Subject: A five-finger prosthetic hand for our clinics

Hello,

We run a group of prosthetic clinics and build and repair the devices we fit. We need an electric right hand with five fingers for adults who have lost a hand at the forearm. We expect to fit 20 a year.

Our wearers can still twist the stump, some by only 15 degrees each way. Sweat makes skin electrodes unreliable for them, so the hand must be controlled without any. Its opening should follow the wearer, not just switch on and off.

It must do a power grip, a pinch, a key grip and a hook grip. The other hand may help to change between them. Any straight digit should lift and hold 0.4 kg on its pad. The hook must carry a 6 kg bag without drawing on the battery. Closing should take no more than a second. A 50 N push that forces an open fingertip back must break nothing, and the other hand must be able to free a grip when the battery is flat.

With battery, but without the forearm socket, it should stay under 700 g. Limits are 105 mm across the palm (thumb aside), 200 mm from wrist to middle fingertip and 290 mm overall. One charge must last 16 hours and 300 grips. Expect household grit and light splashes, never immersion.

It locks onto our forearm socket's ring, which fits a 62 mm bore and enters 14 mm, with three equally spaced lugs 5 mm wide and 1.4 mm high, and an M3 thread for a locking screw. The socket holds at the elbow.

We do repairs ourselves, so one finger's drive must be replaceable with hand tools.

Our workshop turns, mills, welds, bends sheet and prints plastics. Regular suppliers cover castings, mouldings, gears, springs, heat treatment, grinding, coatings and electronics.

Regards,
Head of workshop

The designer's answer:

## What the fingers must resist

Three cases size the hand: 0.4 kg on a straight fingertip, a 6 kg bag in the hook, and 50 N forcing an open fingertip back. If one finger takes the whole bag at its middle joint, 37 mm from the knuckle, the knuckle sees 60 N × 0.037 m = 2.2 N m. It must hold that without current, yet give way in a knock.

| Choice | Taken | Set aside, and why |
|---|---|---|
| Finger motors | side by side in the palm | in the finger: a drive is about 51 mm long, the first segment 37 |
| Holding | worm gear | spur gears need a separate brake to hold the bag |
| Overload | two-cone clutch | one cone slips at 1.6 N m, under the bag's 2.2 |
| Fingertip joint | crossed links | a second motor has no room; a tendon needs a return spring |
| Thumb swing | by hand, on friction | a sixth motor adds mass for a move the other hand may make |
| Control | sleeve turned by the stump | switches in the socket give only on and off |

## Four drives across one palm

The knuckles stand about 22.8 mm apart. Three pitches and one 21.6 mm finger make 90 mm, inside the 105. Each motor is 12 mm wide on a 13.6 mm plate. Middle, ring and little finger get a long motor. The index gets a short one, because the thumb's root swings close behind it; the thumb has room only for a short one too.

A 100:1 gear motor turns a one-start worm against a 20-tooth wheel. With an estimated worm efficiency of 0.38:

| Axis | Steady torque | At the 1.8 A limit |
|---|---|---|
| Middle, ring, little | 0.087 × 20 × 0.38 = 0.66 N m | 1.44 N m |
| Index, thumb | 0.047 × 20 × 0.38 = 0.36 N m | 1.37 N m |

At 360 rpm the knuckle turns 108 degrees a second, so 90 degrees take 0.83 s.

## Hold the bag, yield to the knock

The worm's lead angle is atan(0.6/7) = 4.9 degrees, below the friction angle of a greased steel and bronze mesh, so it holds a still load without current.

The wheel sits between two steel cones of 12 degrees half angle, squeezed by a disc spring with 700 N. At a friction of 0.12 they slip at 0.12 × 700 × (3.90 + 3.92) mm / sin 12° = 3.2 N m. The tangent of 12 degrees is 0.21, well above that friction, so the cones don't wedge. A lapped shim sets each clutch on a torque gauge.

If the spring's retainer lets go, the digit drops what it holds. A circlip's groove in the 5 mm shaft is 0.1 mm deep and would bear the constant 700 N with about 540 MPa. Two steel half rings, 0.7 mm thick, lie in a groove 0.5 mm deep instead, which bears about 110 MPa. The cone presses on them 1.03 mm outside the groove's edge and bends them with 6 × 700 × 1.03 / (π × 4.97 × 0.7²) = 565 MPa, less than the levers below see in the same steel. They are bonded once the shim is chosen.

At slip the worm's thrust is 3.2 N m / 6 mm = 533 N. A finger's closing thrust goes into a hardened pad. The thumb's closing thrust goes the other way, through a ball thrust bearing into its frame.

Printed nylon can't take the torque at the shaft. On two flats 3.56 mm long, 1.6 N m a side presses a 1.2 mm steel lever with 6 × 1,600 / (1.2 × 3.56²) = 630 MPa. Nylon three times as thick would still see over 200. So two steel levers run from the shaft to the middle joint, and the nylon gives the finger its shape.

## One motor bends two joints

Two links cross from above the knuckle to below the middle joint and curl the tip as the knuckle turns. The price is leverage. With the finger straight, the tip turns 1.95 times as fast as the knuckle, so a load 39 mm beyond the middle joint acts at 37 + 39 × 2.95 = 152 mm. The 0.4 kg then asks 3.92 N × 0.152 m = 0.60 N m. By estimate, three fingers just give that steadily; the index doesn't.

## The thumb carries its own drive

The thumb has no middle joint, so its body has room for the motor. A steel frame holds motor and body. When the clutch slips, it sees about 540 MPa at its screws by a simple sum; aluminium yields at about 500, quenched and tempered 42CrMo4 at about 750. On its pad, 64 mm from the knuckle, 0.4 kg asks 0.25 N m.

For the swing of 68 degrees, nine disc springs squeeze two bronze washers with 2,000 N. The hinge holds about 2.3 N m, against an estimated 1.8 in a power grip. Its shim is also set on a gauge. A pin in a slot ends the swing, and a magnet tells the board where the thumb stands.

## Following a 15 degree twist

The stump turns a sleeve on its own ball bearing, which drives a potentiometer. With about 300 degrees of track and 12-bit reading, 30 degrees give some 400 steps. The cuff locks on the socket ring and carries the load, so the sleeve carries none. Stops allow 90 degrees each way.

## Shapes made twenty times a year

| Pieces | Material | Process and its demand |
|---|---|---|
| Shells, liner, segments, panels, thumb and covers, collar, cuff, sleeve, lead bush | PA12 | powder printing, no tooling; joint bores reamed, 0.3 mm play at moving faces |
| Pads; buttons | NBR; silicone | pressed in two-plate moulds; simple parting |
| Chassis, thumb carrier, knuckle housings and covers | aluminium 7075-T6 | milled; few set-ups, but four drilling angles on the chassis |
| Wrist platform; sensor housing, sleeve hub | aluminium 6061-T6 | milled; turned |
| Motor plates, thumb frame | 42CrMo4 | bought quenched and tempered, milled; only 1.6 mm of a motor plate remain in front of the gearbox |
| Worms | 16MnCr5 | turned, case-hardened, ground |
| Wheels | phosphor bronze | turned, hobbed |
| Bushes, friction washers | phosphor bronze | turned |
| Clutch and pressure cones | 42CrMo4 | turned, broached, ground |
| Shafts, link pins | stainless 420 | turned, hardened, ground |
| Thrust pads | 100Cr6 | turned, hardened, ground |
| Levers, links, stop plate, half rings | spring stainless 301 | laser-cut flat; holes finished afterwards |
| Light guide | acrylic | turned |
| Control board | FR4 | etched and assembled |

Motors, rolling bearings, springs, the joint and swing bushes, potentiometer, battery, connectors, dowel pins and screws are bought.

## Current and moving leads

Five motors at 1.8 A draw 9 A. The 7.4 V, 0.58 Ah pack gives 11 A behind a 10 A fuse. Each motor has one round 2.2 mm lead with a plug. Only the thumb's lead moves much; it lies in a free loop in the thumb's bay. The potentiometer's lead passes the wrist through a lined slot.

## Building and mending

Each clutch is set on the bench. Housing, clutch, cover, worm and motor make a drive; links, levers, segments and panels make it a finger. Two dowels and two screws fix each finger to the chassis. Battery, liner, board and wrist platform follow, then palm shell, thumb, sensor and cuff. The back shell and the sleeve close the hand.

The motor's flatted shaft slides out of the worm. Reaching the screws of the middle and ring fingers means removing the battery and the wrist platform too, which makes that repair slow.

## Against the brief

| Target | Verdict |
|---|---|
| Palm 105 mm | met: under 95 |
| Wrist to fingertip 200 mm; overall 290 | met: about 177 and 261 |
| 700 g | met by estimate: 575 g in the program, about 617 by a rough sum of the pieces, both without the silicone liner cast to the stump; to be weighed with it |
| 0.4 kg on any digit | met by the thumb; to be tested on the fingers: steadily the index gives only 0.36 N m, and the other three's estimated 0.66 N m barely covers the middle of the pad (0.60) and not its end (0.69). For a brief lift each has at least 1.37 N m at the current limit. The board cuts the current once a digit has lifted or gripped, and the worm holds; the motors' heating has to be tested |
| 6 kg bag without current | met at rest with the handle at the middle joint: 2.2 N m on one finger against 2.6 at the clutch's lowest; further out, several fingers must share it. Walking jolts may slip the clutch or make the worm creep: to be tested with a swinging bag, and a worm that creeps needs a smaller lead angle |
| Close in 1 s | met unloaded: 0.83 s; loaded, to be tested |
| 50 N push | not met yet: the wheels' teeth need a stronger alloy, see below. Then to be tested: the thumb's frame sees up to 658 MPa and yields at about 750, see below; on the fingers, pushed at the pad's end with the clutch slipping at 2.6 N m, 6.2 N m lands on two stops, about 290 MPa; nylon at the tip's link pin sees 33 MPa |
| Free a grip by hand | to be tested: 21 N slips a straight finger, 35 to 40 N one closed by 60 degrees, 50 N the thumb |
| 16 hours, 300 grips | to be tested: estimated 0.4 of 0.58 Ah |
| Control from 15 degrees each way | met by the sensor, without electrodes: about 400 steps; the control software that makes the opening follow them isn't in the model yet and must be written and tried |
| All four grips | to be tested with wearers |
| Grit and splashes | to be tested: greased running gaps, but no full seal |
| Socket ring | met: 62 mm bore, grooves 5.4 × 1.6 mm, hole for the locking screw; but the places of lugs and thread on the ring are assumed, and the clinics must give them before the cuff is printed |
| Drive replaceable | open: the whole finger changes with hand tools; parting a drive from its finger also needs heat, as the levers are bonded. We have to ask the clinics if a spare finger will do |

Some weak spots stay open. A straight fingertip presses with only about 9 N; is that enough for the clinics' pinch? The clutch moves with friction: 0.10 to 0.15 means 2.6 to 3.9 N m. When it slips, the thumb's frame has little margin and the bronze teeth have none: at 3.9 N m one tooth can carry 650 N alone, which by a simple sum bends its root with about 690 MPa, more than drawn phosphor bronze bears. The wheels need a stronger alloy, such as hardened beryllium copper.

Two things must be tested on the bench before release. One is the clutch's half rings, under the constant 700 N. The other is the thumb's frame: at 3.9 N m it sees 540 × 3.9 / 3.2 = 658 MPa, and there it must be tested, wheel teeth included, and its two screws, which the steel doesn't relieve.

design.py (build123d, millimetres) builds the pieces and their assembly, and ends with product, the parts list, where each made piece names the folder of its shop programs. Its other words: bodies: what moves as one, the first standing still; joins: how the copies of a body hold; joints: a tree, each at 0 in the pose drawn; holds_by: the pair that keeps a setting, or hand, or load; stops: copies that meet at the end of a range; loops: pins that close a linkage; couples: gears, screws, belts and cables; cables: drawn only; order: each copy with the way it comes from, and how far; show: about six seconds of the product at work; stands: false if it is held, hung or bolted down; mounted: what a wall, door or bench holds; carries: the load of its use; yearly: how many are made in a year; spec: the ratings, loads, sizes and flows of such a product; drives: what moves each axis; tools: tool points with their payload. Part 1 of 4:

FILE: design.py
"""Five-finger prosthetic right five worm drives, linked middle joints, a -swung thumb and a turning stump sleeve."""
import functools
import math

from build123d import *


# The hand's frame has its origin in the wrist seam, on the wrist's axis: fingers toward -x, thumb at -y.
AXIS_HEIGHT = 34.2

# Knuckles: place of the axis, fan angle and roll
KNUCKLES = {"index": (-80.3, -22.1, -3, 5, 5), "middle": (-91.8, 0.8, 1.8, 3, -1), "ring": (-91.3, 23.6, 2.9, 1.5, -4), "little": (-85, 46.4, 0.3, -1, -6)}
OPEN = 7  # an open finger stands this far above the palm's line
FINGER_RANGE = 90
FIRST_L = 37  # knuckle to middle joint
BASE_PIN = (-5.1, 6.5)  # the links' pin on the drum, from the knuckle axis
TIP_PIN = (-5, -5.5)  # their pin on the tip segment, from the middle joint
LINK_T = 1.2
LINK_Y = 5.15
FORK_Y = 6.55  # inner face of the knuckle fork
TONGUE_Y, TONGUE_R = 3.7, 5.8
RUN = 0.3  # play beside a sintered face that moves
SEAM, SEAM_DEPTH, GROOVE_W = 0.55, 0.6, 0.9
MIDDLE_PIN, MIDDLE_PIN_L, LINK_PIN, BUSH_D = 3, 16, 2, 6
LINK_SINK, PIN_CHAMFER, GLUE_HOLE = 3.2, 0.2, 1.5
PRESS = 0.08  # a pin or bush is this much larger than its reamed hole in nylon; the pin is also bonded in the levers' eyes, the bush shut in by the cheeks
HEEL_R, HEEL_END = 4.25, -78  # behind its shoulder the tongue is cut back to this radius, as far as this angle

# Limb rows: back point (x, z), belly point (x, z), half width, fullness of the back and of the belly
FIRST_ROWS = [(7, 8.4, 7, -7.4, 10.8, 7, 3.4), (-3, 8.2, -3, -7.6, 10.4, 6, 3.3), (-12, 7.6, -12, -8, 9.8, 4.4, 3.2), (-19, 7.3, -19, -8.4, 9.5, 3.5, 3.2), (-28, 7.2, -28, -8.2, 9.3, 3.5, 3.2),
              (-33, 7.1, -33, -7, 9.2, 3.7, 3.1), (-37, 6.5, -37, -5.8, 9, 3.9, 3), (-40, 5.4, -40, -4.8, 8.5, 3.9, 2.9), (-42, 3.4, -42, -3.1, 7.2, 3.4, 2.8), (-42.9, 0.9, -42.9, -0.8, 5.3, 3, 3)]  # at the middle joint the skin stays wide enough to close over the levers
FIRST_CREST = [(-11, 8.2, -11, 3, 7.3, 4.5, 3), (-15, 8.3, -15, 3, 7, 4.5, 3), (-17, 8.4, -17, 3, 5.7, 4.2, 3), (-19.5, 8.5, -19.5, 3, 4, 4, 3), (-27, 8.5, -27, 3, 4, 4, 3),
               (-29.5, 8.5, -29.5, 3, 4.9, 4, 3), (-32, 8.5, -32, 3, 5.7, 4.2, 3), (-35, 8.3, -35, 3, 5.6, 4.5, 3), (-38, 6.9, -38, 2.5, 5.2, 4.5, 3), (-40, 4.6, -40, 2, 4.8, 4.5, 3)]
FORK_BACK = -12  # rear edge of the first segment's roof
FORK_SIDE = [(-46, 10, 0), (FORK_BACK - 0.6, 10, 0), (FORK_BACK + 0.6, 6.2, 0.6), (-4, 7.4, 20), (3.6, 7.3, 1.2), (5.7, 2.5, 6), (5.7, -2.5, 6), (1.5, -7.2, 5), (-10, -9.4, 0), (-46, -9.4, 0)]
PANEL_SIDE = [(-28, 9, 0), (-28.4, 5.5, 3), (-31, 2, 3), (-30.6, -2.4, 2), (-14, -2.8, 0), (3.2, -3.1, 1.5), (4.2, 0, 3), (3.4, 3.1, 1), (-12.8, 3.1, 2), (-15.6, 5.9, 3), (-19, 6.9, 1.5), (-19.6, 9, 0)]
PANEL_Y = 4.5  # the side panels wrap up to here
SEAM_FLOOR, PICK_D, PICKS = 9.6, 0.8, [(2.8, 1.7), (1.4, 1.7)]  # notches for a pick
NOTCH_X, NOTCH_GAP = -35, 0.7  # the tongue's shoulder stays clear of the notch's wall
LINK_WAY = [(-10, 6.7, 0), (-12.5, 6.7, 2), (-30, -0.2, 0), (-34.4, -1.7, 0), (-37, -3.1, 3), (-44, -2.1, 0), (-44, -12, 0), (-33, -12, 0), (-22.4, -7.45, 0), (-17.6, -7.45, 0), (-17.6, -12, 0), (-10, -12, 0)]  # its floor lets the link's front eye through, as the segment slides on
BELLY_SIDE, BELLY_RISE = [(-17.6, -5.6, 1), (-27, -5.6, 2), (-27, -10, 0), (-17.6, -10, 0)], 0.6  # a raised plate under the first segment

TIP_ROWS = [(-3, 6.4, -3, -6.4, 8, 3.2, 3), (-10, 5.8, -9, -7.6, 7.8, 2.7, 2.9), (-22, 3.7, -18, -10, 7.2, 2.3, 3.2), (-31, 1.1, -25.6, -11.8, 6.8, 2.5, 3.1), (-36.6, -1.4, -31, -13.5, 6.5, 3.3, 2.8),
            (-42, -4.8, -36.5, -15.3, 6, 3.6, 2.7), (-45.8, -8.2, -41.6, -15.5, 5.3, 3.4, 2.7), (-47.4, -10.6, -45, -14.5, 4.3, 3, 2.6), (-47.5, -12.1, -46.8, -13.2, 2.6, 2.6, 2.6)]
TIP_CREST = [(-2, 6.2, -2, 1, 3.6, 7, 3), (-6, 6.8, -6, 1, 3.6, 7, 3), (-14, 6.2, -13.5, 1, 3.5, 7, 3), (-22, 5.1, -21, 0, 3.3, 7, 3), (-24.5, 4.6, -23, -0.5, 3.5, 7, 3), (-27.5, 3.3, -25.5, -1.5, 4.3, 7, 3),
             (-31.5, 1.6, -29.5, -3, 4.3, 7, 3), (-33.3, 0.8, -31.3, -3.6, 3.9, 6, 3), (-34, 0.1, -32.3, -3.7, 2.9, 4, 3)]
TIP_NAIL, NAIL_R = [(-34, 0), (-49, -12.4)], 1  # the flat of the nail runs through these; radius of its edge
TIP_PAD = [(-31.5, -18, 0), (-33, -9.4, 1.5), (-35.5, -7.9, 2), (-46, -11.7, 0), (-52, -13.6, 0), (-52, -20, 0)]
TIP_FLUTE = [(-10, 0.9, 0.8), (-22.8, 0, 30), (-34.4, -4.9, 0.6), (-33.7, -6.3, 0.6), (-22.2, -2.4, 30), (-10, -1, 0.8)]  # groove along each side
LITTLE_TIP = (0.15, 0.09)  # beyond its root the little finger's tip segment is this much shorter, and droops by this slope
PAD_SWELL = 0.45  # a pad stands this far proud of its fingertip
DIMPLE_D, DIMPLE_PITCH = 1, 1.8

# Thumb. Its frame lies on the swing axis: x along the hand, y out of its side, -z out of its back.
SWING_AT = (-17, -8)
SWING_POSE = 68  # from straight below the palm, toward the index side
THUMB_PIVOT = (-26.5, -13.5)
THUMB_LEAN = 11  # of its drive
THUMB_ROWS = [(-24, -5, -14, -5, 9.6, 4, 4), (-28, -8, -10.4, -12, 10.2, 4, 3.4), (-31, -10.2, -11.6, -20.5, 10.2, 4, 3), (-34, -11.3, -18, -27, 10.2, 4, 3), (-39, -12.9, -31, -31.2, 10.1, 3.8, 3), (-43, -14.4, -37, -32.8, 10, 3.7, 3),
              (-49, -17.7, -45, -34.6, 9.8, 3.6, 3), (-60, -21.6, -58, -36, 9.4, 3.2, 3), (-69, -22.4, -69, -36.6, 9, 2.9, 3), (-77, -20.8, -78, -37.4, 8.8, 2.8, 3.6), (-87, -17.6, -87, -37.4, 8.6, 2.6, 4), (-94, -18.9, -94, -34.8, 7.7, 2.6, 4),
              (-98.6, -21.2, -99, -32, 6.7, 2.6, 3.8), (-101, -24.1, -101.6, -29, 4.5, 2.6, 3)]
THUMB_NAIL, THUMB_NAIL_R = [(-85.5, -7, -33), (-84, 5, -37.4), (-100.5, -4, -25)], 1.5  # its flat runs through these; radius of its edge
THUMB_PAD = [(-74, -15, 0), (-76, -22, 2), (-82, -27.2, 6), (-93, -24.4, 20), (-99, -23.8, 5), (-108, -25.5, 0), (-108, -12, 0)]
THUMB_SEAT = [(-84, -42, 0), (-80.2, -33.6, 1), (-74, -32.8, 6), (-66, -34.4, 10), (-44, -32.9, 30), (-30, -30.1, 20), (-19, -27.7, 0), (-15.4, -9, 0), (-2, -9, 0), (-2, -42, 0)]
THUMB_COVER_ROWS = [(-21, -12, -9.6, -13.5, 5.8, 4, 3), (-23, -15, -11.2, -21.4, 5.8, 4, 2.8), (-26, -19, -17.6, -28.3, 5.9, 4, 2.8), (-35, -23, -31, -32.6, 6.1, 4, 3.4), (-47, -27, -45, -36.2, 6.4, 4, 4.5), (-60, -29, -59, -37.9, 6.6, 4, 5),
                    (-70, -29, -69, -38.2, 6.7, 4, 5), (-77, -29, -77, -38.5, 6.9, 4, 5), (-80, -29, -79.8, -38.2, 6.4, 4, 5), (-81, -29.5, -80.8, -37, 5, 4, 4)]
THUMB_COVER_GAP = [(-43.4, -30), (-42.2, -42)]  # where the two covers part
THUMB_BOSS = (-46, -25.8, 7.6)  # x, z, diameter
THUMB_RECESS = [(-22.2, -11.6, 1.5), (-20.8, -16, 4), (-23.5, -20.4, 3), (-43, -27.4, 0), (-45, -23.4, 0), (-32, -18, 40)]
THUMB_SLOT = [(-50.8, -24.6, 0.4), (-50.4, -28.2, 0.4), (-66, -28.6, 0.7), (-66.4, -26.9, 0.7), (-58, -26.4, 30)]
RECESS_Y, SLOT_Y = 9.1, 8.6  # floors of the recess, and of the slot and the boss's ring
SLOT_FLOOR = [(-50, SLOT_Y), (-56, SLOT_Y), (-67, 7.9), (-67, 12), (-50, 12)]  # in plan: toward the tip it follows the skin in
THUMB_FLUTE, FLUTE_Y = [(-81.6, -38, 0), (-79.8, -33.4, 1.5), (-74.5, -32.4, 6), (-68, -33.8, 12), (-54, -35, 0), (-54, -38, 0)], 6.9  # a hollow beside the front cover, and its floor

# Palm: x, then twenty guide points (y, z) round each section, from the little-finger side over the back
WRIST_R = 28.4
PALM_ROWS = [
    (-4, [(30, 0), (28.7, 9), (24.3, 17), (17.6, 23.2), (9.2, 27.2), (0, 28.4), (-9, 27), (-17, 23), (-24, 16.6), (-28.2, 9.4), (-30, 1), (-28.6, -8), (-24, -16.8), (-17.2, -23.3), (-9, -27.4), (0, -28.8), (9, -27.4), (17.3, -23.3), (24, -17), (28.4, -9)]),
    (-7, [(31.3, 0), (29.8, 9), (25.2, 17), (18.2, 23), (9.6, 26.8), (0, 28), (-10, 26.2), (-20, 21), (-29.5, 13.6), (-34.5, 9), (-36.6, 3), (-37.2, -7), (-32, -17), (-21, -24), (-10, -27), (0, -28.4), (9.4, -27), (18, -23.2), (25, -17), (29.6, -9)]),
    (-13, [(35.4, -1), (33.6, 9), (28.2, 17.4), (19.9, 22.8), (10.4, 26), (0, 27), (-11, 24.8), (-23, 19.2), (-33, 13), (-35.6, 11.4), (-35.6, 8), (-36, -6), (-31.5, -17), (-22, -23.4), (-10, -26), (0, -27.4), (10.6, -26.2), (20.5, -23), (28.5, -17.5), (33.6, -10)]),
    (-28, [(48.4, -2), (44.6, 9.4), (35.9, 16.8), (24.9, 21.2), (13.4, 24), (1.5, 25), (-11, 22.6), (-23, 17.6), (-32.8, 12.2), (-35.4, 10.7), (-34.6, 7.4), (-32, -5), (-28.6, -17), (-23, -22), (-10, -23), (2, -23.6), (15, -23.2), (29, -22), (42.4, -20), (48, -13)]),
    (-43, [(55.6, -2), (51.8, 9), (41.7, 15), (29, 19), (16, 22), (3, 22.8), (-10, 20.6), (-23, 16), (-32.4, 11), (-35, 9.6), (-34, 6.4), (-30.4, -5), (-27.6, -18), (-24, -21.4), (-10, -20.6), (3, -18), (19, -17.4), (37, -17.6), (53.4, -18.6), (56.6, -13)]),
    (-58, [(57.4, -2), (56, 9), (45, 13.6), (31, 17.2), (18, 20), (4, 20.8), (-9, 18.8), (-22.6, 14.4), (-32, 10), (-34.5, 8.7), (-34, 5.4), (-32.4, -5), (-29.2, -18), (-26, -21.4), (-12, -20.6), (3, -14.6), (20, -14.4), (39, -16.5), (54, -18.2), (57, -13)]),
    (-73, [(57.6, -2), (57, 9), (46, 11.6), (33, 14.2), (19, 17), (5, 17.8), (-8, 15.8), (-22, 11.8), (-31.4, 9), (-34, 7.9), (-34, 4.6), (-33.8, -5), (-30.2, -17.6), (-27, -21.2), (-12, -20.2), (3, -15), (20, -14.4), (39, -16.6), (54, -18.2), (57.4, -13)]),
    (-90, [(56.6, -2), (55.6, 7.5), (46, 8.4), (33, 10.6), (19, 13), (5, 13.4), (-8, 11.6), (-22, 8.2), (-30.6, 6.6), (-33, 5.6), (-33.2, 2.6), (-33, -5), (-29.8, -17), (-26.6, -20.4), (-12, -19.4), (3, -15.4), (20, -14.2), (39, -16), (53, -17.6), (56.4, -13)])]
KNUCKLE_HUMP = (1.7, 7, -48, -78)  # height, half width, where it starts and where it is full
PALM_FRONT = [(-69.5, -40), (-74, -34.5), (-79.5, -24), (-84.2, -12), (-85.8, 0), (-86.4, 12), (-85.4, 23), (-83, 35), (-80.2, 46), (-76.5, 55), (-73, 62)]
RIM_R = 1.8
WALL = 1.8
PARTING = -2.5
DISH = [(-57.8, 0), (-59.4, 4), (-61.4, 9), (-59.4, 13.6), (-54, 16.2), (-46.5, 14), (-38, 10.6), (-32.6, 5.8), (-31.2, 0)]  # half of the button field
DISH_Y, DISH_DEPTH, DISH_R = 9, 1.1, 1.5
DISH_FLOOR = (-47, 21.1, 8, 56)  # its floor is a vault: x and z of the crown, slope, radius
BUTTONS = {"power": (-65, DISH_Y, 9.6), "range": (-57.5, DISH_Y + 8.7, 6.6), "grip": (-57.5, DISH_Y - 8.7, 6.6)}  # x, y, diameter
POWER_TOP, SETTING_TOP, POWER_RELIEF = 19.2, 20.2, (2.7, 42, 1.1, 0.6)  # radius of the ring, half of its gap in degrees, width, depth
LAMP = (-66, -4.7, 1.2)
THUMB_BAY = [(-8.4, -32, 0), (-8.4, 5.4, 2), (-12, 8.6, 2), (-39.5, 7, 1.5), (-41.5, -4, 6), (-45.8, -14, 6), (-49.6, -32, 0)]
BAY_Y = -6.3
# The bay is walled in: a front wall in both shells, a hood in it round the index motor's tail, and a liner above
BAY_WALL, HOOD_WALL, HOOD_X = 1.2, 0.8, -36.3
HOOD = [(HOOD_X, 8.7), (-39.3, 11.4), (-44, 12.8), (-53, 16.4)]  # x and radius about the swing axis: 0.4 inside the sweep of the shut thumb
HOOD_PLAN = [(HOOD_X, 0), (HOOD_X, -23), (-39.3, -25.8), (-53, -27.4), (-53, 0)]
LINER_T, LINER_FRONT, LINER_BACK, LINER_KNEE, LINER_FLANGE = 1, -39.2, -9.7, -14.5, 2.5  # beyond the knee, clear of the board, its roof rises to the bay's upper edge
LINER_RIM = [(LINER_FRONT, -32), (-28, -32.7), (-14, -33.4), (LINER_BACK, -31.2)]
LEAD_GATE, GATE_L = ((-19.5, -31.9, 8.3), (-1, 0.05, 0.5)), 7.4  # where, and which way, the thumb's lead passes a notch in its rim; length of the notch

SHELL_SCREWS = [(-65, -9.6), (-62, 34.3), (-17.6, 27.1), (-4.2, -2.4)]
POST_D = 6.4
JACK_AT = (-31.5, 38, -17.5)  # charging socket
BUTTON_SEAT, BUTTON_FLANGE, BUTTON_FLOAT = 15.4, 0.9, 0.3  # underside of the button field; a cap floats under it

# Wrist and cuff: (x, radius, corner radius)
COLLAR = [(0.3, WRIST_R, 0.2), (5.5, 29.2, 14), (10.1, 28.8, 0)]
RING_D, RING_CORD = 55, 2  # squeezed 20% between collar and cuff: it closes the seam, and the hand is not waterproof
CUFF = [(11.7, 31.3, 0.9), (53, 34, 200), (84, 34.2, 0.9)]
CUFF_BORE, CUFF_WALL = 27.8, 2.2
SOCKET_SEAT, SEAT_DEPTH, SLEEVE_BAND = 62, 14, 6  # bore and depth for the ring of the wearer's forearm socket; the sleeve runs just inside it
BAYONET_W, BAYONET_H, BAYONET_TURN, BAYONET_ANGLES = 5.4, 1.6, 25, (30, 150, 270)  # grooves for the ring's three lugs, 5 x 1.4
LOCK_SCREW_ANGLE = 315  # an M3 screw into the ring keeps the bayonet shut

# Knuckle drive
MODULE, WHEEL_TEETH, WORM_D, BACKLASH = 0.6, 20, 7, 0.05
WORM_Z = -(WHEEL_TEETH * MODULE + WORM_D) / 2
WORM_LEAD = math.pi * MODULE
LEAD_ANGLE = math.degrees(math.atan(MODULE / WORM_D))  # under 5 degrees: the worm holds a grip without current
WORM_OD = 8  # a stub thread, which passes under the clutch's flange and spring
HOB_D, WHEEL_OD = 8, 13.4  # the hob's pitch circle is larger than the worm's, so that the teeth bear in their middle
GASH_STOCK = 0.14  # the gaps are gashed through with so much left on each flank, before the hob is sunk in
LEAD_IN = 0.3
SLIP = 0.03  # play of a machined slip fit or a bonded pin
BUSH_PRESS = 0.03  # a pressed bush's bore is sized again in its seat
WORM_ROOM, WORM_FLOOR, NOSE_FLOOR = 8.2, -3.5, -6.7
THRUST_PAD, THRUST_LAND = (4.75, 1), 1.2  # a finger's thrust, 240 N, goes from the worm's hard tip into a hard disc
THRUST_BEARING, THRUST_WASHER = (3, 8, 3.5), 1  # F3-8M. The thumb's thrust goes the other way, through this into its frame
NOSE_X = NOSE_FLOOR + THRUST_PAD[1]
NOSE_BUSH, WORM_BUSH, KNUCKLE_BUSH = (3, 5, WORM_FLOOR - NOSE_X), (5, 8.6, 2), (5, 7, 2)  # bore, outside, length
BUSH_FLANGE = (8.5, 0.4)
COLLAR_BUSH, COLLAR_FLANGE, COLLAR_LIP = (7, 9, 1.4), (10.2, 0.3), (5.1, 0.35)  # the near bush, round the shaft's collar; its lip takes the end thrust
SLEEVE_BEARING = (17, 26, 5, 19.9)  # 6803: bore, outside, width, over the inner ring
PLATE_X, PLATE_T, PLATE_W = 12, 2.6, 13.6
MOTOR_STEP = 1  # a finger's gearbox lies so much deeper in its plate than the thumb's, which leaves room for the hood behind the index's; the screws enter both by 1.5
END_FLOAT = 0.05  # of worm and shaft; the thrust pad is ground to suit
THRUST_X = PLATE_X - THRUST_BEARING[2]
WORM_BUSH_X = THRUST_X - 2 * END_FLOAT - WORM_BUSH[2]
WORM_STEPS = [(NOSE_X, NOSE_BUSH[0] - SLIP), (-3.3, WORM_OD), (3.3, WORM_BUSH[0] - SLIP), (THRUST_X - END_FLOAT, 0)]  # where each diameter begins
WORM_SOCKET, SOCKET_PLAY, CHIP_ROOM = 3.3, 0.1, (2.55, 0.8)  # floor of the socket in which the motor's flatted shaft slides; the hole drilled for it
SOCKET_L, SOCKET_MOUTH = 4, 3.2  # length of its flat; beyond that a round mouth leads the shaft in
WHEEL_Y, WHEEL_ROOM = (-1.9, 1.9), 13.6
DRUM_Y, DRUM_FRONT, DRUM_EDGE, DRUM_BEVEL = 5, -7.7, 1.5, 2  # half width of the housing, its front, radius of its edges, bevel under the worm
COVER_SCREWS = [(8.3, 3.1), (-5.7, -5.8)]  # one on each side of the shaft, whose end thrust the cover takes
COVER_Y = DRUM_Y - KNUCKLE_BUSH[2] + BUSH_FLANGE[1]  # inner face of the cover
WALL_Y = DRUM_Y - COLLAR_BUSH[2] + COLLAR_FLANGE[1]  # and of the wall that faces it
EAR_X, EAR_Z, EAR_R = (7.4, 9), (-5.6, -1.2), 0.2  # an ear on each side of the drum stops the opening digit: a finger's levers land on it, the thumb's from below
SPIGOT_Y, SPIGOT_BORE, SPIGOT_FOOT = 2.8, 10.6, -6.2
SHAFT_D, SHAFT_FLATS = KNUCKLE_BUSH[0], 3.5
SHAFT_Y = (COLLAR_LIP[1] + END_FLOAT - DRUM_Y, COVER_Y - BUSH_FLANGE[1] - END_FLOAT)  # collar and keepers run between the bushes

# Slip clutch
# A disc spring squeezes the bronze wheel between two bare steel cones with 700 N. They are too steep to wedge, so the spring alone sets the torque.
# Run in with grease, the clutch gives way at 3.2 N m.
CONE_D, CONE_ANGLE = 7.4, 12  # at the waist of the wheel's bore; half angle
CONE_GIVE = 0.02  # on the diameter, wheel and cone yield so much under the spring
CONE_SEAT, CONE_FLATS = 6, 5.1
CONE_FLANGE, CONE_FILLET, CONE_RIM = 0.8, 0.2, (12.3, 0.2)  # the pressure cone's flange: thickness and radius at its root; diameter and thickness at its rim, which clears the worm
CONE_ROOM = 0.2  # the cones stand so far off the waist, and the flange off the wheel and off the ends of the shaft's flats
WHEEL_DISH = 9.6  # within this diameter the wheel's near face is dished for the flange
DISC_SPRING, DISC_FREE, DISC_SET = (6.2, 12.5, 0.7), 1, 0.24  # DIN 2093 A 12.5
CLUTCH_SHIM = (SHAFT_D, 10, 0.2)  # DIN 988, chosen and lapped to suit on a torque gauge
KEEPER_T, KEEPER_GROOVE, KEEPER_GAP = 0.7, (4, 0.8), 0.2  # two half rings hold the spring's force; a circlip's groove would be too shallow
CONE_Y = (CONE_ROOM, SHAFT_Y[1] - KEEPER_T - CLUTCH_SHIM[2])
PRESSURE_Y = (WHEEL_Y[0] - CONE_FLANGE, -CONE_ROOM)
FLATS_Y = (PRESSURE_Y[0] - CONE_ROOM, WHEEL_Y[1])
DISC_Y = PRESSURE_Y[0] - DISC_FREE + DISC_SET  # the collar's face

# The drive's levers, mount and motor
LINK_PIN_L = 12.6
LEVER_T, LEVER_Y, LEVER_R, LEVER_BED = 1.2, FORK_Y, 3.5, 0.15
LEVER_OUT = LEVER_Y + LEVER_T
LEVER_EYE, LEVER_TAIL = 2.3, 8.7  # radius round the middle pin; reach behind the shaft
THUMB_LEVER_END, THUMB_LEVER_HALF = -12, 2.2
STOP_PAST = 1  # degrees past open, where the levers meet the ears
PLATE_BORE, SMALL_SINK = 4.2, 3.8
SUNK_HEADS = {1.6: (3, 1), 2.5: (4.7, 1.5)}  # ISO 7046: diameter, height
HEAD_DROP = (SMALL_SINK - 1.6) / 2 - SUNK_HEADS[1.6][1]  # an M1.6 head lies so far under its face
MOUNT_X, MOUNT_T = PLATE_X + PLATE_T, 4
MOTOR_XS = [MOUNT_X - MOTOR_STEP] * 4 + [MOUNT_X]
MOUNT_SCREW, MOUNT_HOLES, MOUNT_THREAD = 2.5, [(-2.4, -1.4), (2.4, -1.4)], 4.8
MOUNT_DOWELS, DOWEL_X = [(-1.7, 1.6), (1.7, 1.6)], 9.6  # through housing, motor plate and chassis
MOTOR_W, MOTOR_H, GEARBOX_L, ENCODER_L, MOTOR_SCREWS = 12, 10, 9, 5, 9  # face of sizes N20 and N30
SHORT_CAN, LONG_CAN = 15, 20  # N20 and N30: the thumb has room only for the short one, and its drum swings close behind the index's
MOTOR_SHAFT = (3, 2.5, 10)  # diameter, over the flat, length
MOTOR_END = MOUNT_X + GEARBOX_L + SHORT_CAN + ENCODER_L
ENCODER_GAP, STEP_Z = 1.5, WORM_Z + MOTOR_H / 2 + 0.2
ENCODER_X = MOTOR_END - ENCODER_L + ENCODER_GAP
DRUM_SIDE = [(PLATE_X, 3.2, 0), (7.5, 6.4, 8), (1, 8.4, 12), (-7.2, 8.7, 2.1), (DRUM_FRONT, 0, 20), (DRUM_FRONT, WORM_Z - DRUM_Y, 0), (PLATE_X, WORM_Z - DRUM_Y, 0)]
COVER_R, COVER_SLOPE = WHEEL_ROOM / 2 - 0.05, 18  # the cover's lower edges rise from the wheel's room, clear of the worm's bore
COVER_FOOT = [(x, abs(x) * math.tan(math.radians(COVER_SLOPE)) - COVER_R / math.cos(math.radians(COVER_SLOPE)), r) for x, r in ((-3.4, 1.5), (0, COVER_R), (7.3, 1.6))]
COVER_LUG = [(-10, -7.9, 0), (-4.6, -7.9, 1.6)]  # for the front screw, ahead of the worm's bore
COVER_SIDE = [*COVER_LUG, *COVER_FOOT, (7.3, 0.7, 1.5), (14, 0.7, 0), (14, 12, 0), (-10, 12, 0)]  # the part of the far side that comes off
PLATE_NECK, PLATE_SHOULDER = -0.8, -3.2  # the motor plate reaches its full width above the gearbox's step, where the worm's thrust bends it most
PLATE_SIDE = [(-DRUM_Y, 3.2, 1), (-DRUM_Y, PLATE_NECK, 2), (-PLATE_W / 2, PLATE_SHOULDER, 2), (-PLATE_W / 2, -11.8, 2), (-4, WORM_Z - DRUM_Y, 2), (4, WORM_Z - DRUM_Y, 2), (PLATE_W / 2, -11.8, 2), (PLATE_W / 2, PLATE_SHOULDER, 2), (DRUM_Y, PLATE_NECK, 2), (DRUM_Y, 3.2, 1)]
MOTOR_LEAD = 2.2  # round, six cores

# The thumb's frame, in its drive's frame
CHEEK_Y, CHEEK_H, CHEEK_X = (6.2, 7.6), 5.8, (10.5, 29.4)
FRAME_BAR, FRAME_BAR_X, FRAME_SINK, FRAME_HEAD_X = (-3.8, 1.2), 15.6, 4.7, 16  # the heads stand proud of the bar, in a room of their own
FRAME_BED = 0.1  # glue between cheek and groove
TAIL_ROOM = -11.6
THUMB_LEAD = [(ENCODER_X + 0.5, 5.3, -4.4), (31, 5.3, -4.3), (23, 5.3, -3.3), (16, 6.25, -3.2), (11.4, 6.25, -1.6), (8, 6.25, 3.8)]

# Thumb carrier and its friction hinge
# The other hand simply pushes the opened thumb round, with 33 N at its pad. Nine disc springs squeeze two bronze washers with 2000 N:
# at a friction of 0.12 they hold 2.3 N m, and a power grip asks 1.8.
THUMB_RANGE = (-55, 5)
CARRIER_Y, CARRIER_GAP, CARRIER_ROOT, CARRIER_SLOT = 7.8, 5.2, 1, 5.2
CARRIER_BACK, CARRIER_FORK, CARRIER_TOP = -8.5, -17, 5.5
CARRIER_SIDE = [(CARRIER_BACK, CARRIER_TOP, 0), (THUMB_PIVOT[0] + 4, CARRIER_TOP, 4), (THUMB_PIVOT[0] - 4.5, -3, 6), (THUMB_PIVOT[0] - 4.5, THUMB_PIVOT[1] - 4.5, 4.4), (THUMB_PIVOT[0] + 4.5, THUMB_PIVOT[1] - 4.5, 4.4), (THUMB_PIVOT[0] + 4.5, -4.2, 3), (CARRIER_BACK, -4.2, 0)]
STOP_PLATE_T, STOP_PLATE_R = 1.5, 11.5
STOP_PIN, STOP_PITCH_R, STOP_ANGLE = 3, 8.8, 56  # the angle is about the swing axis, from +y toward +z
CARRIER_DOWEL, DOWEL_D = (-5.4, 0), 2
DOWEL_SEAT = DOWEL_D + SLIP
MAGNET, MAGNET_AT = (4, 3), (-12.6, 5)  # a Hall sensor above it tells how far the thumb is swung
SWING_BUSH, SWING_BUSH_SINK = (6, 10, 10), 0.5  # pressed in below the boss's face, so that the friction washer bears only outside it
BOSS_X = -6.5
SHOULDER_L, FRICTION_WASHER, SHIM = 20, (6.1, 14, 0.5), (6, 12, 1)  # the shim is DIN 988, chosen and lapped to suit until the hinge holds 2.3 N m on a torque gauge
SWING_DISC, SWING_STACK = (6.2, 12.5, 0.7), (3, 3)  # DIN 2093 A 12.5, 1 high when free: three packs of three

# Chassis, platform, board and battery
RAIL_Z, DECK_Z, DECK_TOP, FLANGE_TOP, FLANGE_X = -1, 4, 6.5, 14.5, -6
KEEL_Z, KEEL_X, KEEL_Y = -6.9, -40, (-4.6, -1.6)  # behind the motors both rails are deep, and run into the wrist's wall
SEAT_DROP = {"index": KEEL_Z, "middle": -2.4, "little": -3.5}  # the knuckle bar reaches down to these drives
CHASSIS_SCREWS = [(4, 10.5), (15, 10.5), (11, -3.4), (17, -3.4)]
CHASSIS_DOWEL = (9.5, 10.5)
DRIVER_HOLE, DRIVER_WAY = 3.2, (74, 94)  # through the wrist's wall, in line with a mount screw
FLANGE_Y = (1, 19)
DECK_WINDOWS = [(-58, 12, 16, 16), (-9.8, 14.4, 5.6, 16.4)]  # x, y, length, width; the battery's plug comes up through the second
PLATFORM_R, PLATFORM_T = 26, 5
STACK_X = PLATFORM_T + FRICTION_WASHER[2] + SHIM[2]
PACK_H = (CARRIER_BACK + STOP_PLATE_T + SHOULDER_L - STACK_X) / SWING_STACK[0]
WRIST_SCREWS = [(21.5 * math.cos(math.radians(a)), 21.5 * math.sin(math.radians(a))) for a in (60, 150, 240, 330)]
SPACER_D, CUFF_SPACER, WRIST_WASHER = 6, 3, (3.2, 9, 0.8)  # the wrist screws clamp metal only; ISO 7093
SENSOR_LEAD_AT, LEAD_SLOT, LEAD_BUSH_WALL = (0, 18.5), (11, 5.6), 0.8  # the sensor's plug passes through its bush
BOARD_Z, BOARD_T, BOARD_POST = 9, 1.2, 5
BOARD_SIDE = [(-69.5, -6.1, 1), (-61.2, -6.1, 1), (-61.2, -13, 1), (-10, -13, 1), (-10, -6.6, 1), (-13, -6.6, 1), (-13, 23.6, 1), (-21, 23.6, 1), (-21, 30, 1), (-69.5, 30, 1)]
BOARD_SCREWS = [(-66, 26.5), (-50.5, -1.5), (-25.5, -1.5), (-25.5, 18.5)]
SWITCH = (5.2, 1.5)
SOCKETS = {"middle": (-53.4, -12.5, -90, 6), "index": (-38, -12.5, -90, 6), "thumb": (-22.6, -12.5, -90, 6), "ring": (-54.5, 29.5, 90, 6), "little": (-39.1, 29.5, 90, 6),
           "charger": (-26.8, 29.5, 90, 2), "battery": (-13.5, 14.4, 0, 6), "sensor": (-13.5, 0, 0, 3)}  # x and y of the mouth, the way it faces, pins
SOCKET_H, PLUG_OUT = 2, 1.5
FINE_LOCK, POWER_LOCK = (1.5, 6.1, 2.67), (2, 7.6, 2.97)  # Pico-Lock sockets: pitch, depth, width beyond the last pin
BATTERY = (32, 25, 20)
BATTERY_AT = (-23.8, 11.2)
GUARD_X = (-41.5, -40.3)  # a wall between the battery and the encoders' magnets
TAPE_T = 0.5

# Control sleeve and its sensor
POT_X, POT_PANEL, POT_TAB, POT_HOLE = 14, 2, 7.8, 7.7
POT_RING, POT_RING_SET = (7, 1.5), 1.2  # an O-ring under the nut lets the potentiometer float on its shaft
POST_X, SENSOR_BACK, BULKHEAD_T = 25, 27, 4.5
SENSOR_R, SENSOR_CUP_R, SENSOR_BORE = 25.5, 15, 23.6
SENSOR_NOSE = (19.5, 13.3)  # up to here the cup is slimmer, beside the shoulder screw's head
SLEEVE_BEARING_X = SENSOR_BACK - SLEEVE_BEARING[2]
HUB_FRONT, HUB_BACK, HUB_SHOULDER, HUB_SET_SCREW, HUB_BORE = 21.2, 31.5, 19.6, 29.1, 6.05
HUB_SCREWS = [(5.8 * math.cos(math.radians(a)), 5.8 * math.sin(math.radians(a))) for a in (90, 210, 330)]
SLEEVE_FLOOR = (35.5, 39)
LINER_RIBS, LINER_RIB = 6, 3  # they key the silicone liner that is cast to the stump
SLEEVE_RANGE, LUG_ANGLE, LUG_R = 90, 30, (12.4, 18.2)


UP = (Align.CENTER, Align.CENTER, Align.MIN)
DOWN = (Align.CENTER, Align.CENTER, Align.MAX)


def turned(point, degrees):
    """A point (x, z) turned about y, the way a finger closes."""
    c, s = math.cos(math.radians(degrees)), math.sin(math.radians(degrees))
    return point[0] * c - point[1] * s, point[0] * s + point[1] * c


def outline(corners, plane=Plane.XY):
    """A flat face from corners (u, v, radius)."""
    edges, ends = [], []
    for before, corner, after in zip([corners[-1], *corners], corners, [*corners[1:], corners[0]]):
        p, radius = Vector(*corner[:2]), corner[2] if len(corner) > 2 else 0
        a, b = (Vector(*before[:2]) - p).normalized(), (Vector(*after[:2]) - p).normalized()
        half = math.acos(a.dot(b)) / 2
        ends.append((p + a * radius / math.tan(half), p + (a + b).normalized() * radius * (1 / math.sin(half) - 1), p + b * radius / math.tan(half)) if radius else (p, p, p))
    for this, after in zip(ends, [*ends[1:], ends[0]]):
        if this[0] != this[2]:
            edges.append(Edge.make_three_point_arc(*this))
        if (after[0] - this[2]).length > 1e-6:
            edges.append(Edge.make_line(this[2], after[0]))
    return plane * Face(Wire(edges))


def across(side, y0, y1):
    """A side view (x, z), drawn out from y0 to y1."""
    face = side if isinstance(side, Face) else outline(side)
    return Solid.extrude(Plane.XZ.offset(-y0) * face, (0, y1 - y0, 0))


def block(x0, x1, y0, y1, z0, z1):
    return Solid.make_box(abs(x1 - x0), abs(y1 - y0), abs(z1 - z0), Plane((min(x0, x1), min(y0, y1), min(z0, z1))))


def rod(d, start, end):
    way = Vector(end) - Vector(start)
    return Solid.make_cylinder(d / 2, way.length, Plane(start, z_dir=way))


def pin_y(d, at, y0, y1):
    return rod(d, (at[0], y0, at[1]), (at[0], y1, at[1]))


def pin_x(d, at, x0, x1):
    return rod(d, (x0, *at), (x1, *at))


def pin_z(d, at, z0, z1):
    return rod(d, (*at, z0), (*at, z1))


def sink(d, at, way):
    """A 90 degree countersink, d across at the point."""
    return Solid.make_cone(d / 2, 0, d / 2, Plane(at, z_dir=way))


def both_sides(shape):
    return [shape, shape.mirror(Plane.XZ)]


def even(rows, count):
    """Rows at even steps, on curves that pass through the given ones and never overshoot them."""
    steps = [max(abs(v - u) for u, v in zip(a, b)) for a, b in zip(rows, rows[1:])]
    rates = [[(v - u) / h for u, v in zip(a, b)] for a, b, h in zip(rows, rows[1:], steps)]
    slopes = [rates[0], *([2 * p * q / (p + q) if p * q > 0 else 0 for p, q in zip(a, b)] for a, b in zip(rates, rates[1:])), rates[-1]]
    out = []
    for i in range(count):
        s, k = i * sum(steps) / (count - 1), 0
        while k < len(steps) - 1 and s > steps[k]:
            s, k = s - steps[k], k + 1
        t, h = s / steps[k], steps[k]
        out.append([(1 + 2 * t) * (1 - t) ** 2 * a + t * (1 - t) ** 2 * h * p + t * t * (3 - 2 * t) * b + t * t * (t - 1) * h * q for a, b, p, q in zip(rows[k], rows[k + 1], slopes[k], slopes[k + 1])])
    return out


def round_section(row, angle, grow=0.0):
    """The point of a limb's section at that angle from its second point."""
    xa, za, xb, zb, half, full_a, full_b = row
    a, b, c, s = Vector(xa, 0, za), Vector(xb, 0, zb), math.cos(angle), math.sin(angle)
    full = full_b if c > 0 else full_a
    reach = (abs(c) ** full + abs(s) ** full) ** (-1 / full)
    return (a + b) / 2 + (b - a).normalized() * ((b - a).length / 2 + grow) * c * reach + Vector(0, (half + grow) * s * reach, 0)


def closed_curve(points):
    return Wire([Edge.make_spline(points, periodic=True, parameters=list(range(len(points) + 1)))])


def limb(rows, grow=0.0, count=22):
    """A smooth solid through limb rows."""
    return Solid.make_loft([closed_curve([round_section(row, k * math.pi / 12, grow) for k in range(24)]) for row in even(rows, count)])


def beyond(a, b, reach=12):
    """What lies to the right of the line from a to b in the side view."""
    out = (Vector(*b) - Vector(*a)).normalized().cross(Vector(0, 0, 1)) * reach
    return across([a, b, (b[0] + out.X, b[1] + out.Y), (a[0] + out.X, a[1] + out.Y)], -15, 15)


def grown(side, by):
    return Face(outline(side).outer_wire().offset_2d(by))


def dimples(rows, inside):
    """Shallow diamonds in staggered lines round the first points of limb rows, within a side view."""
    rim = [(*polar(2 * DIMPLE_D / 3, 90 * k), 0.1) for k in range(4)]
    diamond = Solid(Shell([Face(Wire.make_polygon(corners)) for corners in (rim, *((rim[k], rim[k - 1], (0, 0, -0.3)) for k in range(4)))]))
    pits, centres, last, line, middle = [], [], None, 0, math.pi
    rows = even(rows, 400)[:345]
    for row, after in zip(rows, rows[1:]):
        here = round_section(row, middle)
        if not inside.is_inside((here.X, here.Z)) or last and (here - last).length < 0.85 * DIMPLE_PITCH:
            continue
        last, line = here, line + 1
        run, due, before = 0, line % 2 * DIMPLE_PITCH / 2, here
        for angle in (middle + k * math.pi / 240 for k in range(130)):
            point = round_section(row, angle)
            run, before = run + (point - before).length, point
            if run >= due and inside.is_inside((point.X, point.Z)) and all((point - other).length > 0.8 * DIMPLE_PITCH for other in centres):
                due, centres = run + DIMPLE_PITCH, [*centres, point]
                out = (round_section(after, angle) - point).cross(round_section(row, angle + 0.01) - round_section(row, angle - 0.01)).normalized()
                out *= math.copysign(1, out.dot(round_section(row, angle, 1) - point))
                pit = Plane(point, x_dir=out.cross(Vector(0, 1, 0)), z_dir=out) * diamond
                pits += both_sides(pit) if due > 1.2 * DIMPLE_PITCH else [pit]
    return pits


def turn(profile, axis=Axis.X):
    """A body of revolution from corners (along, radius, corner radius)."""
    return Solid.revolve(outline(profile, Plane.XY if axis == Axis.X else Plane.ZX), 360, axis)


def polar(radius, degrees, about=(0, 0)):
    return about[0] + radius * math.cos(math.radians(degrees)), about[1] + radius * math.sin(math.radians(degrees))


def slab(plan, z0, z1):
    face = plan if isinstance(plan, Face) else outline(plan)
    return Solid.extrude(Pos(0, 0, z0) * face, (0, 0, z1 - z0))


def along_x(section, x0, x1):
    return Solid.extrude(outline(section, Plane.YZ.offset(x0)), (x1 - x0, 0, 0))


def oblong(x, y, length, width, radius):
    return [(x + i * length / 2, y + j * width / 2, radius) for i, j in ((1, 1), (-1, 1), (-1, -1), (1, -1))]


# ---------------------------------------------------------------- knuckle drive, the same for all five digits
def drum_chin(play):
    """What a bevel takes off the drum's lower front corner."""
    x, z = DRUM_FRONT - play, WORM_Z - DRUM_Y - play
    return across([(x - 1, z - 1), (x + DRUM_BEVEL + 1, z - 1), (x - 1, z + DRUM_BEVEL + 1)], -DRUM_Y - 1, DRUM_Y + 1)


@functools.cache
def drum():
    with BuildPart() as body:
        add(across(DRUM_SIDE, -DRUM_Y, DRUM_Y))
        rim = body.edges().filter_by(lambda e: abs(abs(e.center().Y) - DRUM_Y) < 1e-6 and e.center().X < PLATE_X - 0.1 and e.center().Z > WORM_Z - DRUM_Y + 0.1)
        fillet(rim, DRUM_EDGE)
        low = WORM_Z - DRUM_Y
        add([drum_chin(0), *both_sides(along_x([(DRUM_Y - DRUM_BEVEL - 1, low - 1), (DRUM_Y + 1, low - 1), (DRUM_Y + 1, low + DRUM_BEVEL + 1)], -9, PLATE_X + 1))], mode=Mode.SUBTRACT)
    return body.part

def make_knuckle_housing():
    """The bright drum of a knuckle: the worm goes in from behind, the wheel from the far side."""
    with BuildPart() as housing:
        add(drum())
        add(across(COVER_SIDE, COVER_Y, DRUM_Y + 1), mode=Mode.SUBTRACT)
        add(both_sides(across([(x, z, EAR_R) for x, z in zip((*EAR_X, *EAR_X[::-1]), (EAR_Z[0], EAR_Z[0], EAR_Z[1], EAR_Z[1]))], DRUM_Y, LEVER_OUT)))
        add([pin_y(WHEEL_ROOM, (0, 0), -WALL_Y, DRUM_Y + 1), pin_y(COLLAR_BUSH[1], (0, 0), -DRUM_Y, 0)], mode=Mode.SUBTRACT)
        add([pin_x(WORM_ROOM, (0, WORM_Z), WORM_FLOOR, PLATE_X), pin_x(WORM_BUSH[1], (0, WORM_Z), WORM_BUSH_X, PLATE_X), pin_x(NOSE_BUSH[1], (0, WORM_Z), NOSE_X - 0.4, 0), pin_x(THRUST_PAD[0] + 0.05, (0, WORM_Z), NOSE_FLOOR, 0)], mode=Mode.SUBTRACT)
        add([pin_y(LINK_PIN, BASE_PIN, -DRUM_Y, DRUM_Y), *(pin_y(1.6, at, -2, DRUM_Y) for at in COVER_SCREWS)], mode=Mode.SUBTRACT)
        add([*(pin_x(MOUNT_SCREW, at, PLATE_X - MOUNT_THREAD, PLATE_X) for at in MOUNT_HOLES), *(pin_x(2.05, at, 5, PLATE_X) for at in MOUNT_HOLES)], mode=Mode.SUBTRACT)
        add([*(pin_x(DOWEL_SEAT, at, DOWEL_X - 0.1, PLATE_X) for at in MOUNT_DOWELS), *(pin_x(1.85, at, DOWEL_X - 0.6, PLATE_X) for at in MOUNT_DOWELS)], mode=Mode.SUBTRACT)
        add([sink(WORM_BUSH[1] + 2 * LEAD_IN, (PLATE_X, 0, WORM_Z), (-1, 0, 0)), sink(COLLAR_BUSH[1] + 2 * PIN_CHAMFER, (0, -WALL_Y, 0), (0, -1, 0))], mode=Mode.SUBTRACT)
    return housing.part


def make_knuckle_cover():
    """Closes the drum, on liquid gasket, and carries the far bush; its spigot centres it."""
    with BuildPart() as cover:
        add(drum())
        add(block(-20, 20, -DRUM_Y, COVER_Y, -20, 20), mode=Mode.SUBTRACT)
        add(pin_y(WHEEL_ROOM - SLIP, (0, 0), SPIGOT_Y, COVER_Y) & block(-9, 9, 0, 9, SPIGOT_FOOT, 9))
        add(across(grown(COVER_SIDE, -0.05), 0, DRUM_Y + 1), mode=Mode.INTERSECT)
        add([pin_y(SPIGOT_BORE, (0, 0), 0, COVER_Y), pin_y(KNUCKLE_BUSH[1], (0, 0), 0, DRUM_Y), sink(KNUCKLE_BUSH[1] + 2 * LEAD_IN, (0, COVER_Y, 0), (0, 1, 0))], mode=Mode.SUBTRACT)
        add([pin_y(LINK_PIN + 0.05, BASE_PIN, 0, DRUM_Y), *(pin_y(1.7, at, 0, DRUM_Y) for at in COVER_SCREWS), *(sink(SMALL_SINK, (x, DRUM_Y, z), (0, -1, 0)) for x, z in COVER_SCREWS)], mode=Mode.SUBTRACT)
    return cover.part


def motor_holes():
    """For the gear motor's boss and its two screws."""
    screws = (-MOTOR_SCREWS / 2, MOTOR_SCREWS / 2)
    return [pin_x(PLATE_BORE, (0, WORM_Z), PLATE_X, MOUNT_X), *(pin_x(1.7, (y, WORM_Z), PLATE_X, MOUNT_X) for y in screws), *(sink(SMALL_SINK, (PLATE_X, y, WORM_Z), (1, 0, 0)) for y in screws)]


def make_motor_plate():
    """Of steel, bought quenched and tempered; carries the gear motor and backs the worm's thrust bearing."""
    with BuildPart() as plate:
        add(along_x(PLATE_SIDE, PLATE_X, MOUNT_X))
        add(block(MOTOR_XS[0], MOUNT_X, -PLATE_W, PLATE_W, -20, STEP_Z), mode=Mode.SUBTRACT)
        add(motor_holes(), mode=Mode.SUBTRACT)
        add([*(pin_x(MOUNT_SCREW + 0.2, at, PLATE_X, MOUNT_X) for at in MOUNT_HOLES), *(pin_x(DOWEL_SEAT, at, PLATE_X, MOUNT_X) for at in MOUNT_DOWELS)], mode=Mode.SUBTRACT)
    return plate.part


def plain_bush(bore, outside, length, flange=None):
    """About z, with a lead-in at its top."""
    r = outside / 2
    foot = [(0, flange[0] / 2), (flange[1], flange[0] / 2), (flange[1], r)] if flange else [(0, r)]
    with BuildPart() as bush:
        add(turn([(0, bore / 2), *foot, (length - PIN_CHAMFER, r), (length, r - PIN_CHAMFER), (length, bore / 2)], Axis.Z))
    return bush.part


def make_knuckle_bush():
    """Round the shaft it leaves only a greased running gap, which keeps grit and splashes out."""
    bore, outside, length = KNUCKLE_BUSH
    return plain_bush(bore, outside + BUSH_PRESS, length, BUSH_FLANGE)


def make_collar_bush():
    """The near bush; its lip leaves the same greased gap."""
    (bore, outside, length), (lip_bore, lip) = COLLAR_BUSH, COLLAR_LIP
    with BuildPart() as bush:
        add(plain_bush(lip_bore, outside + BUSH_PRESS, length, COLLAR_FLANGE))
        Cylinder(bore / 2, length - lip, align=UP, mode=Mode.SUBTRACT)
    return bush.part


def make_nose_bush():
    bore, outside, length = NOSE_BUSH
    return plain_bush(bore, outside + BUSH_PRESS, length)


def make_worm_bush():
    """The rear journal runs in it. It lies dry against a shoulder, and comes out with the worm."""
    bore, outside, length = WORM_BUSH
    return plain_bush(bore, outside - SLIP, length)


def make_thrust_pad():
    with BuildPart() as pad:
        Cylinder(THRUST_PAD[0] / 2, THRUST_PAD[1], align=UP)
    return pad.part


def worm_gap(radius):
    """Half the width of the worm's groove at that radius."""
    return WORM_LEAD / 4 + BACKLASH / 4 + (radius - WORM_D / 2) * math.tan(math.radians(20))


WORM_ROOT = WORM_D / 2 - 1.25 * MODULE


def make_worm():
    """One start, right-handed, about z. The motor's shaft slides into a socket with a flat at +y, so it takes no thrust and pulls straight out."""
    d, flat, _ = MOTOR_SHAFT
    top = WORM_OD / 2 + 0.1
    section = outline([(WORM_ROOT, -worm_gap(WORM_ROOT)), (top, -worm_gap(top)), (top, worm_gap(top)), (WORM_ROOT, worm_gap(WORM_ROOT))], Plane.XZ)
    groove = Solid.sweep(section, Wire([Edge.make_helix(WORM_LEAD, WORM_LEAD, WORM_D / 2)]), is_frenet=True)
    steps = [(z, d / 2) for (z0, d), (z1, _) in zip(WORM_STEPS, WORM_STEPS[1:]) for z in (z0, z1)]
    (z0, r0), (z1, r1) = steps[0], steps[-1]
    with BuildPart() as worm:
        add(turn([(z0, 0), (z0, THRUST_LAND / 2), (z0 + LEAD_IN, r0), *steps[1:-1], (z1 - 0.2, r1), (z1, r1 - 0.2), (z1, 0)], Axis.Z))
        for k in range(5):
            add(Pos(0, 0, (k - 2.5) * WORM_LEAD) * Rot(0, 0, 180) * groove, mode=Mode.SUBTRACT)
        add(pin_z(d + SOCKET_PLAY, (0, 0), WORM_SOCKET, z1) & block(-d, d, -d, flat - (d - SOCKET_PLAY) / 2, WORM_SOCKET, z1), mode=Mode.SUBTRACT)
        add([pin_z(CHIP_ROOM[0], (0, (flat - d) / 2), WORM_SOCKET - CHIP_ROOM[1], z1), pin_z(SOCKET_MOUTH, (0, 0), WORM_SOCKET + SOCKET_L, z1)], mode=Mode.SUBTRACT)
    return worm.part


def cone_r(y):
    """Radius of the wheel's bore, at that place along the knuckle axis."""
    return CONE_D / 2 + abs(y) * math.tan(math.radians(CONE_ANGLE))


def cone_face(*places):
    """Corners (y, radius) on a steel cone."""
    return [(y, cone_r(y) + CONE_GIVE / 2) for y in places]


WHEEL_BORE = [(WHEEL_Y[0], WHEEL_DISH / 2), *((y, cone_r(y)) for y in (WHEEL_Y[0] + CONE_ROOM, 0, WHEEL_Y[1]))]
PRESSURE_FACE = [*cone_face(PRESSURE_Y[1], WHEEL_Y[0]), (PRESSURE_Y[0] + CONE_RIM[1], CONE_RIM[0] / 2), (PRESSURE_Y[0], CONE_RIM[0] / 2)]


def throat():
    """The hollow of the wheel's rim: its radius, and half its width."""
    radius = HOB_D / 2 - MODULE
    return radius, math.sqrt(radius ** 2 - ((WHEEL_TEETH * MODULE + HOB_D - WHEEL_OD) / 2) ** 2)


def tooth_gap(z):
    """Between two involute teeth, at that place along the wheel: it follows the worm's lead, and narrows toward both faces as the hob's round falls away."""
    pitch, slope = WHEEL_TEETH * MODULE / 2, math.tan(math.radians(20))
    base, root = pitch * math.cos(math.radians(20)), pitch - 1.25 * MODULE
    involute = lambda r: math.sqrt(max((r / base) ** 2 - 1, 0)) - math.acos(min(base / r, 1))
    half = (WORM_LEAD + BACKLASH) / 4 - min(slope * z * z / HOB_D, GASH_STOCK)
    at = lambda r, side: Vector(*polar(r, math.degrees(z * MODULE / WORM_D / pitch + side * (half / pitch - involute(pitch) + involute(r)))), z)
    flanks = [Edge.make_spline([at(root + (WHEEL_OD / 2 + 0.1 - root) * k / 5, side) for k in range(6)]) for side in (-1, 1)]
    return Wire([*flanks, *(Edge.make_line(flanks[0] @ end, flanks[1] @ end) for end in (0, 1))])


def make_worm_wheel():
    """Drawn bronze, about z. Rim and flanks are hollow, so that the teeth wrap the worm and bear along a line; the bore is a cone from each side."""
    near, far = WHEEL_Y
    gap = Solid.make_loft([tooth_gap(k * 0.6) for k in range(-4, 5)])
    with BuildPart() as wheel:
        add(turn([*WHEEL_BORE, (far, WHEEL_OD / 2), (near, WHEEL_OD / 2)], Axis.Z))
        Torus((WHEEL_TEETH * MODULE + HOB_D) / 2, throat()[0], mode=Mode.SUBTRACT)
        with PolarLocations(0, WHEEL_TEETH, 180 / WHEEL_TEETH):
            add(gap, mode=Mode.SUBTRACT)
    return wheel.part


def two_flats(d, flats, z0, z1):
    """A round with two flats, along z."""
    return pin_z(d, (0, 0), z0, z1) & block(-d, d, -flats / 2, flats / 2, z0, z1)


def make_clutch_cone():
    """About z. It is bonded on the shaft's flats, against shim and keepers."""
    with BuildPart() as cone:
        add(turn([(CONE_Y[0], 0), *cone_face(*CONE_Y), (CONE_Y[1], 0)], Axis.Z))
        add(two_flats(CONE_SEAT, CONE_FLATS, *CONE_Y), mode=Mode.SUBTRACT)
    return cone.part


def make_pressure_cone():
    """About z. It slides on the shaft's flats, in grease, and the disc spring bears on the rim of its flange."""
    tip, root, *rim = PRESSURE_FACE
    with BuildPart() as cone:
        add(turn([(PRESSURE_Y[1], 0), tip, (*root, CONE_FILLET), *rim, (PRESSURE_Y[0], 0)], Axis.Z))
        add(two_flats(CONE_SEAT, CONE_FLATS, *PRESSURE_Y), mode=Mode.SUBTRACT)
    return cone.part


def make_clutch_keeper():
    """About z: half a ring, on the side of +x. Two of them lie in the shaft's groove and hold the clutch together."""
    with BuildPart() as keeper:
        add(ring(KEEPER_GROOVE[0] + SLIP, CLUTCH_SHIM[1], KEEPER_T))
        add(block(-CLUTCH_SHIM[1], KEEPER_GAP / 2, -CLUTCH_SHIM[1], CLUTCH_SHIM[1], -1, KEEPER_T + 1), mode=Mode.SUBTRACT)
    return keeper.part


SHAFT_STEPS = [(-LEVER_OUT, SHAFT_D - SLIP), (SHAFT_Y[0], COLLAR_BUSH[0] - SLIP), (DISC_Y, CONE_SEAT - SLIP), (WHEEL_Y[1], SHAFT_D - SLIP),
               (SHAFT_Y[1] - KEEPER_GROOVE[1], KEEPER_GROOVE[0]), (SHAFT_Y[1], SHAFT_D - SLIP), (LEVER_OUT, 0)]  # where each diameter begins


def make_knuckle_shaft():
    """About z: a collar, which is the near journal and seats the disc spring, two flats for the cones, and the far journal; each end has two flats and a shoulder for a lever."""
    steps = [(z, d / 2) for (z0, d), (z1, _) in zip(SHAFT_STEPS, SHAFT_STEPS[1:]) for z in (z0, z1)]
    end, r = steps[-1]
    with BuildPart() as shaft:
        add(turn([(-end, 0), (-end, r - PIN_CHAMFER), (PIN_CHAMFER - end, r), *steps[1:-1], (end - PIN_CHAMFER, r), (end, r - PIN_CHAMFER), (end, 0)], Axis.Z))
        add(both_sides(block(-SHAFT_D, SHAFT_D, (CONE_FLATS - SLIP) / 2, SHAFT_D, *FLATS_Y)), mode=Mode.SUBTRACT)
        add([flat for side in (-1, 1) for flat in both_sides(block(-SHAFT_D, SHAFT_D, (SHAFT_FLATS - SLIP) / 2, SHAFT_D, side * LEVER_Y, side * end))], mode=Mode.SUBTRACT)
    return shaft.part


def make_link_pin():
    """Bonded in the drum or in the tip's lug; the links turn on its ends."""
    with BuildPart() as pin:
        Cylinder((LINK_PIN - SLIP) / 2, LINK_PIN_L)
        chamfer(pin.edges().filter_by(GeomType.CIRCLE), PIN_CHAMFER)
    return pin.part


# ---------------------------------------------------------------- fingers
@functools.cache
def first_skin():
    with BuildPart() as skin:
        add(limb(FIRST_ROWS))
        add(limb(FIRST_CREST, count=26))
        add(across(FORK_SIDE, -12, 12), mode=Mode.INTERSECT)
    return skin.part


def panel_floor(lift):
    """The core of the first segment, on which the side panels lie."""
    half = [(LEVER_OUT + lift, -9), (LEVER_OUT + lift, LEVER_R + 0.75 + lift), (PANEL_Y - 1, 5.8 + lift)]
    with BuildPart() as floor:
        add(along_x([*half, *((-y, z) for y, z in half[::-1])], -34, 8))
        add(block(FORK_BACK - 1 - lift, 8, -LEVER_OUT - lift, LEVER_OUT + lift, -9, 9))
    return floor.part


def panel_rim(play):
    """The end of a fork's cheek: it is open for the lever to go in, and the panel's rim closes it."""
    return block(0, 8, -12, -LEVER_Y, -LEVER_R - play, LEVER_R + play)


def link_ways():
    return both_sides(across(LINK_WAY, LINK_Y - RUN, FORK_Y))
